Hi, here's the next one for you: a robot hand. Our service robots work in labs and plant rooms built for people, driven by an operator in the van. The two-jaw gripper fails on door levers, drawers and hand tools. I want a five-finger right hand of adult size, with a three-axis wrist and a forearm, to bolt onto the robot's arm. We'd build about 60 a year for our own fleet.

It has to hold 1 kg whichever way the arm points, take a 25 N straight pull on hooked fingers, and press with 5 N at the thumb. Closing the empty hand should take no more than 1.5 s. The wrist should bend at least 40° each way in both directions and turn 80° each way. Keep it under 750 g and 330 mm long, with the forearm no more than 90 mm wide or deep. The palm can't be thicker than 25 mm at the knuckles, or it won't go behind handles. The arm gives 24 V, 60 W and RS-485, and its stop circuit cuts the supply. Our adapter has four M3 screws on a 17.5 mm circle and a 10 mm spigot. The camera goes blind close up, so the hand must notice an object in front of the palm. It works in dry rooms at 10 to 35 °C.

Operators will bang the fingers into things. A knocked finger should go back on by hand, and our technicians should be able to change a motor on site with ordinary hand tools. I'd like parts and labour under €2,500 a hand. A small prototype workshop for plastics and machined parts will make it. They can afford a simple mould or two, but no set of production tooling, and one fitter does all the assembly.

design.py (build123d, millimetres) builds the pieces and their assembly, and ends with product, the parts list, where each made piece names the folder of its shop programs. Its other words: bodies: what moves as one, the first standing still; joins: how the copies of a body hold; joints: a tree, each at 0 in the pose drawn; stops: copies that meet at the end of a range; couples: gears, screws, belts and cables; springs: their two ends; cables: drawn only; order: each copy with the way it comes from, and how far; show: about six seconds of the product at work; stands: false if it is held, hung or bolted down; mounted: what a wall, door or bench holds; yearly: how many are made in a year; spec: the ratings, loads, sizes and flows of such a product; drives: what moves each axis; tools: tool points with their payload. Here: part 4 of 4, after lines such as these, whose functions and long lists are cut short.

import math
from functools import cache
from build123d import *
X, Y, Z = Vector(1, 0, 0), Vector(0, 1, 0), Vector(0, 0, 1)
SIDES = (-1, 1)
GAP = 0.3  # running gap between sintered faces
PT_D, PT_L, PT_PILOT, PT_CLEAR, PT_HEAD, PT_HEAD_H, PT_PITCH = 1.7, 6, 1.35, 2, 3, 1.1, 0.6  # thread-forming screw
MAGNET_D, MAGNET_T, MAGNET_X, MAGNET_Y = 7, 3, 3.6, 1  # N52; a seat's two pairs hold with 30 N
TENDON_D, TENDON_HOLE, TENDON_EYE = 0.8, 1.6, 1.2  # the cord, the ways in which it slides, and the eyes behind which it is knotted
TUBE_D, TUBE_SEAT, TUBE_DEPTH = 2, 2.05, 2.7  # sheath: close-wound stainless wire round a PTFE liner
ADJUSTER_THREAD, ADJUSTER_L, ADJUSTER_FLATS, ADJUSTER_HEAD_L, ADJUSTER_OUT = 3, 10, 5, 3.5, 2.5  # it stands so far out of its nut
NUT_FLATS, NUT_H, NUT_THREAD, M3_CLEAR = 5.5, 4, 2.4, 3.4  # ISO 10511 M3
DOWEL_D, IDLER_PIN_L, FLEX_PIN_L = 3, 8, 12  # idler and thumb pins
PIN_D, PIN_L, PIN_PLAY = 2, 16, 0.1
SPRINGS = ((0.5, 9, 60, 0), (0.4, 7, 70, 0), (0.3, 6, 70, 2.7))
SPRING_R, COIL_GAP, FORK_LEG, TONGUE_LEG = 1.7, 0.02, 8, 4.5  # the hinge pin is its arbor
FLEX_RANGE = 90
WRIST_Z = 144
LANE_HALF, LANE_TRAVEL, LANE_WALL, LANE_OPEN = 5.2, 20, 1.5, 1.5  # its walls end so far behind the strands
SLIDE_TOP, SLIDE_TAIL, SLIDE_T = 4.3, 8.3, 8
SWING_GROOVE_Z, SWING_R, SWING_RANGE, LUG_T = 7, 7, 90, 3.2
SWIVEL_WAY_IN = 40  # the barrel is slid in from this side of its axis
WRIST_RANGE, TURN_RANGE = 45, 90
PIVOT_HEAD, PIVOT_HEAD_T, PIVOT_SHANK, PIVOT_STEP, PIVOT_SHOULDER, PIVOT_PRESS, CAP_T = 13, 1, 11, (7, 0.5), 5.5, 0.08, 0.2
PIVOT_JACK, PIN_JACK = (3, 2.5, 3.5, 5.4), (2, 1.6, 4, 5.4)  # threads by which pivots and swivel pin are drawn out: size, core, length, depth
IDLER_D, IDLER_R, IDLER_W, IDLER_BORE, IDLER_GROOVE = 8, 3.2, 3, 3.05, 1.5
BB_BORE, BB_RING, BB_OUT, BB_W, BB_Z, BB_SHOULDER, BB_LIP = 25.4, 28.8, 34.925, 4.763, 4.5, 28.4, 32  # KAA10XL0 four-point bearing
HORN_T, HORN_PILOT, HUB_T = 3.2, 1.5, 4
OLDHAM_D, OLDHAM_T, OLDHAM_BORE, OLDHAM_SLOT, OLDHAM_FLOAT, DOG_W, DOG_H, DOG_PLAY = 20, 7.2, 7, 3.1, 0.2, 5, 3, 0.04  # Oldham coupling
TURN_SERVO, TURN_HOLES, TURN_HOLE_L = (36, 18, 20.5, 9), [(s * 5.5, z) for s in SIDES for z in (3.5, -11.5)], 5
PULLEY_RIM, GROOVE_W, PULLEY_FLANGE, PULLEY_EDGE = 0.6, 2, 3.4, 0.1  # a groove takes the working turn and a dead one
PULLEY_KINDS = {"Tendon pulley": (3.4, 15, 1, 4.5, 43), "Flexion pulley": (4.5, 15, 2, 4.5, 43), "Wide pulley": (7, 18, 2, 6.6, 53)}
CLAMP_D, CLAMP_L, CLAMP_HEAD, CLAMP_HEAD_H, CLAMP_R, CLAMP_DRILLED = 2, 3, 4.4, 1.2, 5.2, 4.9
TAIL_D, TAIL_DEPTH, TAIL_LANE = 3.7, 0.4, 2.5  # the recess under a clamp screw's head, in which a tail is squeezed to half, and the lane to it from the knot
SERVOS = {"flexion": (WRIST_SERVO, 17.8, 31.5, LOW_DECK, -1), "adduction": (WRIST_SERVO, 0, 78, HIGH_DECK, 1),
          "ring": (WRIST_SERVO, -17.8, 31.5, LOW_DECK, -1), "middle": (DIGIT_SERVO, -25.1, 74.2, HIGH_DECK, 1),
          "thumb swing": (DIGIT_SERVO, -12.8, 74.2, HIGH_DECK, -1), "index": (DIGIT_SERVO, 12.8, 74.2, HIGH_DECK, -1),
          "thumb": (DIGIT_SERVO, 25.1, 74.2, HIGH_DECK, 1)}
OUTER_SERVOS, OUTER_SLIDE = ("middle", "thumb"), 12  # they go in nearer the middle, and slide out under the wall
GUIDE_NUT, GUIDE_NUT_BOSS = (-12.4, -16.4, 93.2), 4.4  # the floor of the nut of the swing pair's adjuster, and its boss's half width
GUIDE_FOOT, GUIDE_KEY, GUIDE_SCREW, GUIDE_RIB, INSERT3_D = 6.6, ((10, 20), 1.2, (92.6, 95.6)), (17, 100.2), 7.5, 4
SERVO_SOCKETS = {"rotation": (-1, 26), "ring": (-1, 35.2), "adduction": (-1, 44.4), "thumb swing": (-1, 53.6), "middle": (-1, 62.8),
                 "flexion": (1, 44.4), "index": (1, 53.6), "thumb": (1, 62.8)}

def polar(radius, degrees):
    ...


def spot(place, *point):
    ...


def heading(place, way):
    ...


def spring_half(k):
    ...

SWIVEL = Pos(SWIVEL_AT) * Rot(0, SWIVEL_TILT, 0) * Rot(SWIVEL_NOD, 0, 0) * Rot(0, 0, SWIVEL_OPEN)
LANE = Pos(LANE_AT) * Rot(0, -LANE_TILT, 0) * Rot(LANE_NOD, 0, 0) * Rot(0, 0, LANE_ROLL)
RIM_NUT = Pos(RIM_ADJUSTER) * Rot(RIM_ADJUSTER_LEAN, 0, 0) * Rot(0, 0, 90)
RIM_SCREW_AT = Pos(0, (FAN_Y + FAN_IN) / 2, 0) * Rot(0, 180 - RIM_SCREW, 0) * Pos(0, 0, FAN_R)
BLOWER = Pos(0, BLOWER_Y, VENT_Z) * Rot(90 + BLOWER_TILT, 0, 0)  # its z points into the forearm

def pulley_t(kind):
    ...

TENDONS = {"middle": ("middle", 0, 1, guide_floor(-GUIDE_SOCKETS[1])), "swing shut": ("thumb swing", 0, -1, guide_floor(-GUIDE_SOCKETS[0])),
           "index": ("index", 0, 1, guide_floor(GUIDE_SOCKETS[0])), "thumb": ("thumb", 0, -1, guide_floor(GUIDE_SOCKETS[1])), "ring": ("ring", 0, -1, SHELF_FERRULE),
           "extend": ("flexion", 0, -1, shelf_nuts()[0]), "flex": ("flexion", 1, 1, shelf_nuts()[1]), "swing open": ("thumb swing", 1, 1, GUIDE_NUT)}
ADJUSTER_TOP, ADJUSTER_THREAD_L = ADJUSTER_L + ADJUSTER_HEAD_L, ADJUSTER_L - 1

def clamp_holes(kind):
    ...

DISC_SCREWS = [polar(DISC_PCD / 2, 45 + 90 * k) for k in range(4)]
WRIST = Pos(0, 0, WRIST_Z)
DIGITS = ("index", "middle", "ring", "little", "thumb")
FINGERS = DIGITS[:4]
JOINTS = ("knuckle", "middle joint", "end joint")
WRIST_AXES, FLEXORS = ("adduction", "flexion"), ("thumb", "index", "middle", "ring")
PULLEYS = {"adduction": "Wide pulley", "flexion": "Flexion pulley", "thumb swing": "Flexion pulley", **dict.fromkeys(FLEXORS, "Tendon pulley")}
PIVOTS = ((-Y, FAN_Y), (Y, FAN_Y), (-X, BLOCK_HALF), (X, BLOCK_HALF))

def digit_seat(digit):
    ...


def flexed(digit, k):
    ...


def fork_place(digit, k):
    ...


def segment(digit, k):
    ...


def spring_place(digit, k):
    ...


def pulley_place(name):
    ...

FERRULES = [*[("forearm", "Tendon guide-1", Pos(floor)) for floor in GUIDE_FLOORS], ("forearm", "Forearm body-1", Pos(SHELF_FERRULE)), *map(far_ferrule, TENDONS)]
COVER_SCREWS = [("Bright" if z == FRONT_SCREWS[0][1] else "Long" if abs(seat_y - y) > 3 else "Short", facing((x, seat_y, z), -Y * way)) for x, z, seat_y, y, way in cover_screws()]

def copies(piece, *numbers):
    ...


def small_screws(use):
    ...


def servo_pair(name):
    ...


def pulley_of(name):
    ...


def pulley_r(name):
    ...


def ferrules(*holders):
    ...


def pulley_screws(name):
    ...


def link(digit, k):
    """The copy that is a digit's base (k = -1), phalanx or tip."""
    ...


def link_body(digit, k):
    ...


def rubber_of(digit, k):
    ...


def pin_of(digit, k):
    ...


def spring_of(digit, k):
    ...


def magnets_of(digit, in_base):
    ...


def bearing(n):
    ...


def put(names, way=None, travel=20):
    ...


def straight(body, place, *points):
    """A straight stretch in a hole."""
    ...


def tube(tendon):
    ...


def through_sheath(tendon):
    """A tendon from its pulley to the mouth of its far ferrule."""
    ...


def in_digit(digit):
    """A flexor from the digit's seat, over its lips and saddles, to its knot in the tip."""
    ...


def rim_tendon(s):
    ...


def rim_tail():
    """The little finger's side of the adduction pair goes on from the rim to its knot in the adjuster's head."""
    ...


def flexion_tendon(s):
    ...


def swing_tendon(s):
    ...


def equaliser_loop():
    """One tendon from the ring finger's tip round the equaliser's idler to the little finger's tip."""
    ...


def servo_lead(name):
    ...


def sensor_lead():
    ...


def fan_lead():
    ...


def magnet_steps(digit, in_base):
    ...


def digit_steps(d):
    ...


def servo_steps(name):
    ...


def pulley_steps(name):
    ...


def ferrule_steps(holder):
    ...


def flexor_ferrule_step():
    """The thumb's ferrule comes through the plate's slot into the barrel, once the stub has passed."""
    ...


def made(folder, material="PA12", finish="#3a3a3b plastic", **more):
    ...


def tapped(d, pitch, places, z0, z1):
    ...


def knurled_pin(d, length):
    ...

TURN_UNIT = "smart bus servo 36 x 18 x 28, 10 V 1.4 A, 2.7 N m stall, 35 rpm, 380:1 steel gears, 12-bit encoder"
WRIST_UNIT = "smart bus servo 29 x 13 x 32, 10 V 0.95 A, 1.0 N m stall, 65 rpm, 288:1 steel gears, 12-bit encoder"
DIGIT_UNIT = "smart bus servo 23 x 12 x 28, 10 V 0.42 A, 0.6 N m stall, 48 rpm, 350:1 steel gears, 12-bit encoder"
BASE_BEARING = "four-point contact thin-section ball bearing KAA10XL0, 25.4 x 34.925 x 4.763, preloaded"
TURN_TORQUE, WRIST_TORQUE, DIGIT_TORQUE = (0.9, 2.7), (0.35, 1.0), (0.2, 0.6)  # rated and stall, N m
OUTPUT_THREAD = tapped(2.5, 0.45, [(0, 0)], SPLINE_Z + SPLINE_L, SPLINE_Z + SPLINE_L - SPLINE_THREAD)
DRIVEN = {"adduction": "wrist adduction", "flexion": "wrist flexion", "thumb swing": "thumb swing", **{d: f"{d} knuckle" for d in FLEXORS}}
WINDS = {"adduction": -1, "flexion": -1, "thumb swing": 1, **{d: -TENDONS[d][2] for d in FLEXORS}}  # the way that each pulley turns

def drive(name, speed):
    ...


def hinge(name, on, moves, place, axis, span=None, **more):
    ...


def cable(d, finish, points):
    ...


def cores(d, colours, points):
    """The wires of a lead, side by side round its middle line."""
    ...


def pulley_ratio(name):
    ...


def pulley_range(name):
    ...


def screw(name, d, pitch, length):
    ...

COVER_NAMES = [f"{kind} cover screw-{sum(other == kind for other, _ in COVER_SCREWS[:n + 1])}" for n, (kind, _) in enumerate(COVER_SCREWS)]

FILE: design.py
PALM_SCREW_NAMES = copies("Long cover screw", *(sum(kind == "Long" for kind, _ in COVER_SCREWS) + n for n in (1, 2, 3)))
SOCKETS = range(1, len(SERVO_SOCKETS) + 1)

product = {
    "name": "Five-finger robot hand with wrist and forearm",
    "yearly": 60,
    "pieces": {
        **{name: made(name.lower().replace(" ", "_")) for name in (
            "Forearm body", "Front cover", "Rear cover", "Service hatch", "Tendon guide", "Wrist block", "Palm body", "Palm plate", "Equaliser",
            "Thumb swivel", "Finger base", "Thumb base", "Phalanx", "Middle phalanx", "Thumb phalanx", "Thumb middle phalanx", "Fingertip", "Short fingertip")},
        "Tip pad": made("tip_pad", "rubber NBR", "#3a3a3b rubber"),
        "Grip band": made("grip_band", "rubber NBR", "#3a3a3b rubber"),
        **{name: made(name.lower().replace(" ", "_"), "spring steel", "blackened steel", flexible=True)
           for name in ("Return spring", "Middle spring", "End spring", "Thumb knuckle spring", "Thumb middle spring", "Thumb end spring")},
        "Base disc": made("base_disc", "aluminium 6061-T6", "black anodised aluminium"),
        "Base horn": made("base_horn", "aluminium 6061-T6", "aluminium", threads=tapped(2.5, 0.45, DISC_SCREWS, 0, HORN_T)),
        "Bearing retainer": made("bearing_retainer", "aluminium 5052-H32", "black anodised aluminium"),
        "Coupling hub": made("coupling_hub", "aluminium 6061-T6", "aluminium"),
        **{kind: made(kind.lower().replace(" ", "_"), "aluminium 6061-T6", "aluminium",
                      threads=tapped(CLAMP_D, 0.4, clamp_holes(kind), pulley_t(kind) - TAIL_DEPTH, pulley_t(kind) - PULLEY_FLANGE)) for kind in PULLEY_KINDS},
        "Idler": made("idler", "brass C360", "brass"), "Sheath ferrule": made("sheath_ferrule", "brass C360", "brass"),
        **{name: made(name.lower().replace(" ", "_"), "brass C360", "brass", threads=[{"male": True, "d": ADJUSTER_THREAD, "pitch": 0.5, "from": [0, 0, 0], "to": [0, 0, ADJUSTER_THREAD_L]}])
           for name in ("Tendon adjuster", "Knot adjuster")},
        "Wrist pivot": made("wrist_pivot", "free-cutting steel 11SMnPb30", "blackened steel", threads=tapped(PIVOT_JACK[0], 0.5, [(0, 0)], 0, -PIVOT_JACK[2])),
        **{name: made(name.lower().replace(" ", "_"), "stainless steel 303", "steel", threads=tapped(PIN_JACK[0], 0.4, [(0, 0)], 0, -PIN_JACK[2]))
           for name in ("Swivel pin", "Swivel stub")},
        "Controller board": made("controller_board", "FR4", "green plastic"),
        "Sensor board": made("sensor_board", "FR4", "black plastic"),
        "Rotation servo": {"bought": TURN_UNIT, "material": "aluminium", "finish": "black anodised aluminium", "grams": 46.5,
                           "threads": [{"male": False, "d": 2.5, "pitch": 0.45, "from": [end, v, w], "to": [end - TURN_HOLE_L - 1, v, w]}
                                       for end in [TURN_SERVO[0] / 2 - TURN_SERVO[3]] for v, w in TURN_HOLES]},
        "Rotation servo output": {"bought": TURN_UNIT, "material": "steel", "finish": "steel", "grams": 1.5, "threads": OUTPUT_THREAD},
        "Coupling disc": {"bought": f"Oldham coupling disc {OLDHAM_D} mm, 3.2 N m rated, 6.4 N m peak", "material": "acetal (POM)", "finish": "black plastic"},
        "Wrist servo": {"bought": WRIST_UNIT, "material": "PA6-GF30", "finish": "black plastic", "grams": 26.5},
        "Wrist servo output": {"bought": WRIST_UNIT, "material": "steel", "finish": "steel", "grams": 1.5, "threads": OUTPUT_THREAD},
        "Digit servo": {"bought": DIGIT_UNIT, "material": "aluminium", "finish": "#b02018 paint", "grams": 19.5},
        "Digit servo output": {"bought": DIGIT_UNIT, "material": "steel", "finish": "steel", "grams": 1.5, "threads": OUTPUT_THREAD},
        "Base bearing inner ring": {"bought": BASE_BEARING, "material": "bearing steel 100Cr6", "finish": "steel", "grams": 5},
        "Base bearing outer ring": {"bought": BASE_BEARING, "material": "bearing steel 100Cr6", "finish": "steel", "grams": 7},
        "Wrist bearing inner ring": {"bought": "BEARING 695"}, "Wrist bearing outer ring": {"bought": "BEARING 695"},
        "Pivot cap": {"bought": f"self-adhesive screw cover cap {PIVOT_HEAD} mm", "material": "PVC", "finish": "#3a3a3b plastic"},
        "Hinge pin": knurled_pin(PIN_D, PIN_L), "Idler pin": knurled_pin(DOWEL_D, IDLER_PIN_L), "Flexion idler pin": knurled_pin(DOWEL_D, FLEX_PIN_L),
        "Magnet": {"bought": f"MAGNET {MAGNET_D}x{MAGNET_T}"}, "Adjuster nut": {"bought": "ISO10511 M3"},
        "Insert": {"bought": "INSERT M2x4"}, "Retainer insert": {"bought": "INSERT M2.5x4"}, "Guide insert": {"bought": "INSERT M3x4"},
        "Short cover screw": {"bought": "ISO4762 M2x6"}, "Long cover screw": {"bought": "ISO4762 M2x8"},
        "Bright cover screw": {"bought": "ISO4762 M2x8", "finish": "zinc steel"},
        "Disc screw": {"bought": "ISO4762 M2.5x6"}, "Servo screw": {"bought": "ISO4762 M2.5x8"}, "Retainer screw": {"bought": "ISO10642 M2.5x6"},
        "Horn screw": screw("washer-head servo horn screw M2.5 x 8", 2.5, 0.45, 8), "Guide screw": screw("flanged button-head screw M3 x 12", 3, 0.5, 12),
        "Clamp screw": screw(f"washer-head screw M{CLAMP_D} x {CLAMP_L}", CLAMP_D, 0.4, CLAMP_L),
        "Small screw": screw(f"thread-forming screw for plastics {PT_D} x {PT_L}", PT_D, -PT_PITCH, PT_L),
        "Fan": {"bought": "fan 25 x 25 x 6, 12 V 0.5 W", "material": "PBT-GF30", "finish": "black plastic", "grams": 5},
        "Host socket": {"bought": "JST PHD top-entry header, 2 x 4 poles, 3 A each, 9 A on three poles", "material": "PA6", "finish": "black plastic", "grams": 0.4},
        "Servo socket": {"bought": "JST PH side-entry header, 3 poles, 2 A", "material": "PA6", "finish": "white plastic", "grams": 0.2},
        "Servo plug": {"bought": "JST PH plug, 3 poles, 2 A", "material": "PA6", "finish": "white plastic", "grams": 0.2},
        "Small socket": {"bought": "JST SH side-entry header, 4 poles, 1 A", "material": "PA6", "finish": "white plastic", "grams": 0.1},
        "Small plug": {"bought": "JST SH plug, 4 poles, 1 A", "material": "PA6", "finish": "white plastic", "grams": 0.1},
        "Fan socket": {"bought": "JST SH side-entry header, 2 poles, 1 A", "material": "PA6", "finish": "white plastic", "grams": 0.1},
        "Fan plug": {"bought": "JST SH plug, 2 poles, 1 A", "material": "PA6", "finish": "white plastic", "grams": 0.1},
    },
    "bodies": {
        "base": ["Base disc-1", "Base horn-1", "Base bearing inner ring-1", "Coupling disc-1", "Coupling hub-1", "Rotation servo output-1", "Horn screw-8", *copies("Disc screw", 1, 2, 3, 4)],
        "forearm": ["Forearm body-1", "Front cover-1", "Rear cover-1", "Service hatch-1", "Tendon guide-1", "Bearing retainer-1", *ferrules("Tendon guide-1", "Forearm body-1"),
                    "Base bearing outer ring-1", "Controller board-1", "Host socket-1", "Fan-1", *COVER_NAMES, *copies("Insert", *range(1, 12)),
                    *[f"{piece}-{n}" for piece in ("Retainer screw", "Retainer insert", "Servo screw") for n in (1, 2, 3, 4)],
                    *copies("Adjuster nut", 1, 2, 3), *copies("Tendon adjuster", 1, 2, 3),
                    *[f"{piece}-{n}" for piece in ("Idler", "Idler pin", "Wrist pivot", "Pivot cap", "Wrist bearing inner ring", "Guide insert", "Guide screw") for n in (1, 2)],
                    "Small socket-1", "Small plug-1", "Fan socket-1", "Fan plug-1",
                    *copies("Servo socket", *SOCKETS), *copies("Servo plug", *SOCKETS), *[servo_pair(name)[0] for name in SERVO_SOCKETS],
                    *[c for use in (*SERVOS, "board", "fan") for c in small_screws(use)]],
        **{f"{name} pulley": [pulley_of(name), servo_pair(name)[1], *pulley_screws(name)] for name in PULLEYS},
        "wrist block": ["Wrist block-1", *copies("Flexion idler pin", 1, 2), *copies("Idler", 3, 4), *copies("Wrist bearing outer ring", 1, 2, 3, 4),
                        "Adjuster nut-4", "Knot adjuster-1", *ferrules("Wrist block-1"), *small_screws("rim")],
        "palm": ["Palm body-1", "Palm plate-1", "Sensor board-1", "Small socket-2", "Small plug-2", "Swivel pin-1", "Swivel stub-1", *PALM_SCREW_NAMES, *copies("Insert", 12, 13, 14),
                 *small_screws("sensor"), *ferrules("Palm body-1", "Palm plate-1"), *[f"{piece}-{n}" for piece in ("Wrist pivot", "Pivot cap", "Wrist bearing inner ring") for n in (3, 4)],
                 *[c for d in FINGERS for c in (link(d, -1), pin_of(d, 0), spring_of(d, 0), *magnets_of(d, False), *magnets_of(d, True))]],
        "equaliser": ["Equaliser-1", "Idler-5", "Idler pin-3"],
        "thumb swivel": ["Thumb swivel-1", "Thumb base-1", pin_of("thumb", 0), spring_of("thumb", 0), *magnets_of("thumb", False), *magnets_of("thumb", True),
                         *ferrules("Thumb swivel-1")],
        **{link_body(d, k): [link(d, k), rubber_of(d, k), *([pin_of(d, k + 1), spring_of(d, k + 1)] if k < 2 else small_screws(f"{d} tip"))] for d in DIGITS for k in range(3)},
    },
    # Horn, servo and disc screws go in with medium thread locker; each sheath is glued into its ferrules.
    "joins": [
        ["Base bearing inner ring-1", "Base disc-1", "press"], ["Base bearing outer ring-1", "Forearm body-1", "press"],
        *[[c, "Forearm body-1", "press"] for c in (*copies("Insert", *range(1, 12)), *copies("Retainer insert", 1, 2, 3, 4), *copies("Wrist pivot", 1, 2))],
        *[[c, "Palm plate-1", "press"] for c in (*copies("Insert", 12, 13, 14), "Swivel pin-1", "Swivel stub-1")],
        *[[c, "Palm body-1", "press"] for c in copies("Wrist pivot", 3, 4)], *[[c, "Tendon guide-1", "press"] for c in copies("Guide insert", 1, 2)],
        *[[bearing(n)[1], "Wrist block-1", "press"] for n in (1, 2, 3, 4)], *[[f"Pivot cap-{n}", f"Wrist pivot-{n}", "glue"] for n in (1, 2, 3, 4)],
        *[[c, "Forearm body-1", "press"] for c in copies("Adjuster nut", 1, 2)], ["Adjuster nut-3", "Tendon guide-1", "press"], ["Adjuster nut-4", "Wrist block-1", "press"],
        *[[f"Sheath ferrule-{n}", holder, "glue"] for n, (_, holder, _) in enumerate(FERRULES, 1)],
        ["Idler pin-1", "Tendon guide-1", "press"], ["Idler pin-2", "Tendon guide-1", "press"], ["Idler pin-3", "Equaliser-1", "press"],
        *[[c, "Wrist block-1", "press"] for c in copies("Flexion idler pin", 1, 2)],
        *[[c, "Controller board-1", "solder"] for c in ("Host socket-1", *copies("Servo socket", *SOCKETS), "Small socket-1", "Fan socket-1")],
        ["Small socket-2", "Sensor board-1", "solder"], ["Fan plug-1", "Fan socket-1", "press"],
        *[[f"Servo plug-{n}", f"Servo socket-{n}", "press"] for n in SOCKETS], *[[f"Small plug-{n}", f"Small socket-{n}", "press"] for n in (1, 2)],
        *[[c, "Thumb swivel-1" if d == "thumb" else "Palm body-1", "glue"] for d in DIGITS for c in magnets_of(d, False)],
        *[[c, link(d, -1), "glue"] for d in DIGITS for c in magnets_of(d, True)],
        *[[a, b, "magnet"] for d in DIGITS for a, b in zip(magnets_of(d, False), magnets_of(d, True))],
        *[[pin_of(d, k), link(d, k - 1), "press"] for d in DIGITS for k in range(3)],
        *[[rubber_of(d, k), link(d, k), "glue"] for d in DIGITS for k in range(3)],
    ],
    "joints": [
        hinge("wrist rotation", "base", "forearm", Pos(0, 0, BB_Z + BB_W / 2), Z, [-TURN_RANGE, TURN_RANGE]),
        hinge("wrist adduction", "forearm", "wrist block", WRIST, Y, [-WRIST_RANGE, WRIST_RANGE]),
        hinge("wrist flexion", "wrist block", "palm", WRIST, X, [-WRIST_RANGE, WRIST_RANGE]),
        hinge("thumb swing", "palm", "thumb swivel", WRIST * SWIVEL, -Z, [0, SWING_RANGE]),
        *[hinge(f"{d} {JOINTS[k]}", link_body(d, k - 1), link_body(d, k), fork_place(d, k), X, [-flexed(d, k), FLEX_RANGE - flexed(d, k)]) for d in DIGITS for k in range(3)],
        *[hinge(f"{name} pulley", "forearm", f"{name} pulley", pulley_place(name), Z, pulley_range(name)) for name in PULLEYS],
        {"name": "equaliser", "type": "slide", "on": "palm", "moves": "equaliser", "at": list((WRIST * LANE).position), "axis": list(heading(LANE, -Z)), "range": [0, LANE_TRAVEL]},
    ],
    # The ranges are each joint's own. Curled with nothing in the hand, the digits meet the palm before their ends;
    # with one wrist axis at its end, the other has 35 degrees before the palm meets the forearm.
    "stops": [{"joint": "equaliser", "at": at, "between": ["Equaliser-1", "Palm body-1"]} for at in (0, LANE_TRAVEL)],
    # One tendon pulls a digit's three hinges, and the equaliser shares one between ring and little finger: each hinge goes on until it meets the work.
    "couples": [
        *[{"follows": f"{name} pulley", "drive": DRIVEN[name], "ratio": pulley_ratio(name), "cable": True} for name in PULLEYS if name != "ring"],
        {"follows": "equaliser", "drive": "ring knuckle", "ratio": LANE_TRAVEL / FLEX_RANGE, "cable": True},
        {"follows": "ring pulley", "drive": "equaliser", "ratio": WINDS["ring"] * math.degrees(1 / pulley_r("ring")), "cable": True},
        {"follows": "little knuckle", "drive": "ring knuckle", "ratio": 1, "cable": True},
        *[{"follows": f"{d} {JOINTS[k]}", "drive": f"{'ring' if d == 'little' else d} knuckle", "ratio": (FLEX_RANGE - flexed(d, k)) / (FLEX_RANGE - flexed(d, 0)), "cable": True}
          for d in DIGITS for k in (1, 2)],
    ],
    "springs": [{"copy": spring_of(d, k), "from": [link_body(d, k - 1), list(spot(spring_place(d, k), -spring_half(k), SPRING_R, -FORK_LEG))],
                 "to": [link_body(d, k), list(spot(segment(d, k), SPRINGS[k][3] + spring_half(k), SPRING_R, TONGUE_LEG))]} for d in DIGITS for k in range(3)],
    "drives": [{"joint": "wrist rotation", "by": servo_pair("rotation"), "rated": TURN_TORQUE[0], "peak": TURN_TORQUE[1], "speed": 180},
               drive("adduction", 100), drive("flexion", 100), drive("thumb swing", 150), *[drive(d, 75) for d in FLEXORS]],
    "tools": [{"on": "Palm plate-1", "at": [0, -25, WRIST_Z + 55], "payload_kg": 1}],
    # Rails. Host socket: 12 to 24 V, 5 A on three poles each way, with RS-485; the host's stop circuit cuts this supply, as the hand has no stop button.
    # Behind a 5 A fuse, a two-way surge diode and a MOSFET that blocks a reversed supply, two step-down converters give 10 V, up to 5 A each:
    # one to the rotation servo and that of ring and little finger (0.8 A at rated torque, 2.4 A both stalled),
    # the other to the other six servos (1.2 A at rated torque, 3.6 A all stalled) and the fan (0.04 A);
    # from the latter a regulator gives 3.3 V 0.15 A to processor, transceiver and distance sensor.
    # Each servo's socket has a fuse of 2 A, and the fan's one of 0.5 A.
    # Each servo holds its own driver, encoder and current sensor, and has one three-core lead (10 V, ground, bus) to a PH socket. There are no brakes.
    # The fan's lead ends in a two-pole SH socket and the sensor's (3.3 V, ground, I2C) in four-pole ones, so that they can't be swapped;
    # the sensor's passes the wrist centre with the sheaths, clipped on both sides.
    # The tendons are 0.8 mm pre-stretched braided polyethylene that breaks at 900 N. Stalled, the flexion servo pulls 222 N, that of ring and little finger 294 N
    # (103 N rated) and another digit's 176 N (59 N rated); behind its sheath, that presses a nylon lip with 44 MPa at most (15 MPa rated).
    # Each keeps a dead turn on its pulley, and ends in a knot at both ends; the knots and the clamped tails lie in their pockets and are not drawn
    "cables": [
        *[cable(TUBE_D, "stainless steel", tube(t)) for t in TENDONS],
        *[cable(TENDON_D, "grey braided cord", points) for points in (
            *[through_sheath(d) + in_digit(d) for d in FLEXORS[:3]], rim_tail(),
            through_sheath("ring") + straight("equaliser", WRIST * LANE, (0, 0, -SLIDE_TAIL), (0, 0, -IDLER_D / 2 - 0.5)), equaliser_loop(),
            *[tendon(s) for tendon in (rim_tendon, flexion_tendon, swing_tendon) for s in SIDES])],
        *[wire for name in SERVO_SOCKETS for wire in cores(0.8, ("black", "red", "yellow"), servo_lead(name))],
        *cores(0.6, ("black", "red", "blue", "yellow"), sensor_lead()), *cores(0.7, ("black", "red"), fan_lead()),
    ],
    # Sheaths and tendons are threaded as each joint is closed, tied off on the pulleys and tensioned at the adjusters before the covers go on; the order leaves them out
    "order": [
        put("Forearm body-1"), put(copies("Insert", *range(1, 7)), -Y, 25), put(copies("Insert", *range(7, 12)), Y, 25), put(copies("Retainer insert", 1, 2, 3, 4), -Z, 12),
        {"put": [*copies("Adjuster nut", 1, 2), *ferrules("Forearm body-1")], "path": [[0, 0, NUT_H + 0.5], [0, -30, 0]]},
        {"group": "guide", "steps": [put("Tendon guide-1"), put(copies("Guide insert", 1, 2), Y, 8), *ferrule_steps("Tendon guide-1"),
                                     put("Adjuster nut-3", Z, 8), put(copies("Idler", 1, 2), Z, 12), put(copies("Idler pin", 1, 2), -Y, 10)]},
        {"put": ["@guide"], "path": [[0, -GUIDE_KEY[1] - GAP, 0], [0, 0, -13], [0, -50, 0]]}, put(copies("Guide screw", 1, 2), Y, 40),
        *[step for name in (*OUTER_SERVOS, "thumb swing", "index", "adduction") for step in servo_steps(name)],
        {"put": ["Tendon adjuster-3"], "path": [[0, 0, ADJUSTER_L - ADJUSTER_OUT + GAP], [GUIDE_NUT_BOSS + 2, 0, 0], [0, 0, -5], [0, -30, 0]]},
        {"group": "rotation drive", "steps": [put(servo_pair("rotation")), put("Coupling hub-1", -Z, 8), put("Horn screw-8", -Z, 14)]},
        put("@rotation drive", -Y, 50), put(copies("Servo screw", 1, 2, 3, 4), Y, 35),
        *[step for name in ("flexion", "ring") for step in servo_steps(name)],
        *[step for name in sorted(PULLEYS, key=lambda name: name not in OUTER_SERVOS) for step in pulley_steps(name)],
        {"put": copies("Tendon adjuster", 1, 2), "path": [[0, 0, ADJUSTER_L - ADJUSTER_OUT + 0.5], [0, -30, 0]]},
        # The base bearing is pressed onto the disc by its inner ring, and into the body by the retainer on its outer ring, so that its balls take neither force
        {"group": "base unit", "steps": [put("Base disc-1"), put("Bearing retainer-1", Z), put(["Base bearing inner ring-1", "Base bearing outer ring-1"], Z),
                                         put("Base horn-1", Z), put(copies("Disc screw", 1, 2, 3, 4), -Z)]},
        put("Coupling disc-1", -Z, 25), put("@base unit", -Z), put(copies("Retainer screw", 1, 2, 3, 4), -Z),
        {"group": "block", "steps": [put("Wrist block-1"), *[put(bearing(n), way, 12) for n, (way, _) in enumerate(PIVOTS, 1)],
                                     put("Idler-3", Z, 12), put("Idler-4", Z, 12), put(copies("Flexion idler pin", 1, 2), X, 16), *ferrule_steps("Wrist block-1"),
                                     put("Adjuster nut-4", heading(RIM_NUT, Z), 14), put("Knot adjuster-1", heading(RIM_NUT, Z), 18),
                                     put(small_screws("rim"), heading(RIM_SCREW_AT, Z), 10)]},
        put("@block", Z, 40), *[put(f"{piece}-{n}", PIVOTS[n - 1][0]) for n in (1, 2) for piece in ("Wrist pivot", "Pivot cap")],
        {"group": "sensor", "steps": [put("Sensor board-1"), put("Small socket-2", Y, 6), put("Small plug-2", -Z, 6)]},
        {"group": "swivel", "steps": [put("Thumb swivel-1"), *magnet_steps("thumb", False)]},
        {"group": "plate", "steps": [put("Palm plate-1"), put(copies("Insert", 12, 13, 14), Y, 10), *ferrule_steps("Palm plate-1"), put("@sensor", Y, 12), put(small_screws("sensor"), Y, 12),
                                     put("@swivel", heading(SWIVEL, (*polar(1, SWIVEL_WAY_IN), 0)), 25),
                                     put("Swivel stub-1", heading(SWIVEL, -Z), 32), put("Swivel pin-1", heading(SWIVEL, -Z), 16), flexor_ferrule_step()]},
        {"group": "slide", "steps": [put("Equaliser-1"), put("Idler-5", heading(LANE, Z), 10), put("Idler pin-3", heading(LANE, -Y), 10)]},
        {"group": "palm", "steps": [put("Palm body-1"), *[step for d in FINGERS for step in magnet_steps(d, False)], *ferrule_steps("Palm body-1"),
                                    put("@slide", heading(LANE, -Y)), put("@plate", -Y, 30), put(PALM_SCREW_NAMES, Y, 22)]},
        put("@palm", Z, 35), *[put(f"{piece}-{n}", PIVOTS[n - 1][0]) for n in (3, 4) for piece in ("Wrist pivot", "Pivot cap")],
        *[step for d in DIGITS for step in ({"group": d, "steps": digit_steps(d)}, put(f"@{d}", heading(digit_seat(d), Z), 12))],
        {"group": "controller", "steps": [put("Controller board-1"), put(["Host socket-1", *copies("Servo socket", *SOCKETS), "Small socket-1", "Fan socket-1"], Y, 8)]},
        put("@controller", Y, 30), put(small_screws("board"), Y, 25),
        *[{"put": [f"Servo plug-{n}"], "path": [[4.7 * side, 0, 0], [0, 12, 0]]} for n, (side, _) in enumerate(SERVO_SOCKETS.values(), 1)],
        put(["Small plug-1", "Fan plug-1"], Z, 4),
        {"group": "rear", "steps": [put("Rear cover-1"), put("Fan-1", heading(BLOWER, Z), 15), put(small_screws("fan"), heading(BLOWER, Z), 12)]},

        put("@rear", Y, 25), put("Service hatch-1", Y), put(COVER_NAMES[6:], Y), put("Front cover-1", -Y, 25), put(COVER_NAMES[:6], -Y),
    ],
    "show": [
        {"move": {"wrist adduction": 25, "wrist rotation": 25}, "seconds": 0.8},
        {"move": {"wrist adduction": -25, "wrist rotation": -30}, "seconds": 1},
        {"move": {"wrist adduction": 0, "wrist flexion": -25, "thumb swing": 65}, "seconds": 0.8},
        {"move": {"index knuckle": 42, "middle knuckle": 48, "ring knuckle": 58, "thumb knuckle": 8}, "seconds": 1},
        {"move": {"wrist flexion": 35, "wrist rotation": 65}, "seconds": 1.2},
        {"move": {"index knuckle": 0, "middle knuckle": 0, "ring knuckle": 0, "thumb knuckle": 0, "thumb swing": 0, "wrist flexion": 0, "wrist rotation": 0}, "seconds": 1.2},
    ],
    "stands": False, "mounted": ["Base disc-1"],
    # The 25 N of a straight pull are shared by four hooked fingers; the thumb presses with 5 N
    "spec": {"grams": 620, "volts": 24, "watts": 60,
             "loads": [{"on": "Palm body-1", "newtons": 25, "way": [0, 0, 1]}, {"on": link("index", 1), "newtons": 25 / 4, "way": [0, 1, 0]},
                       {"on": link("thumb", 1), "newtons": 5, "way": list(heading(segment("thumb", 1), Y))}]},
}
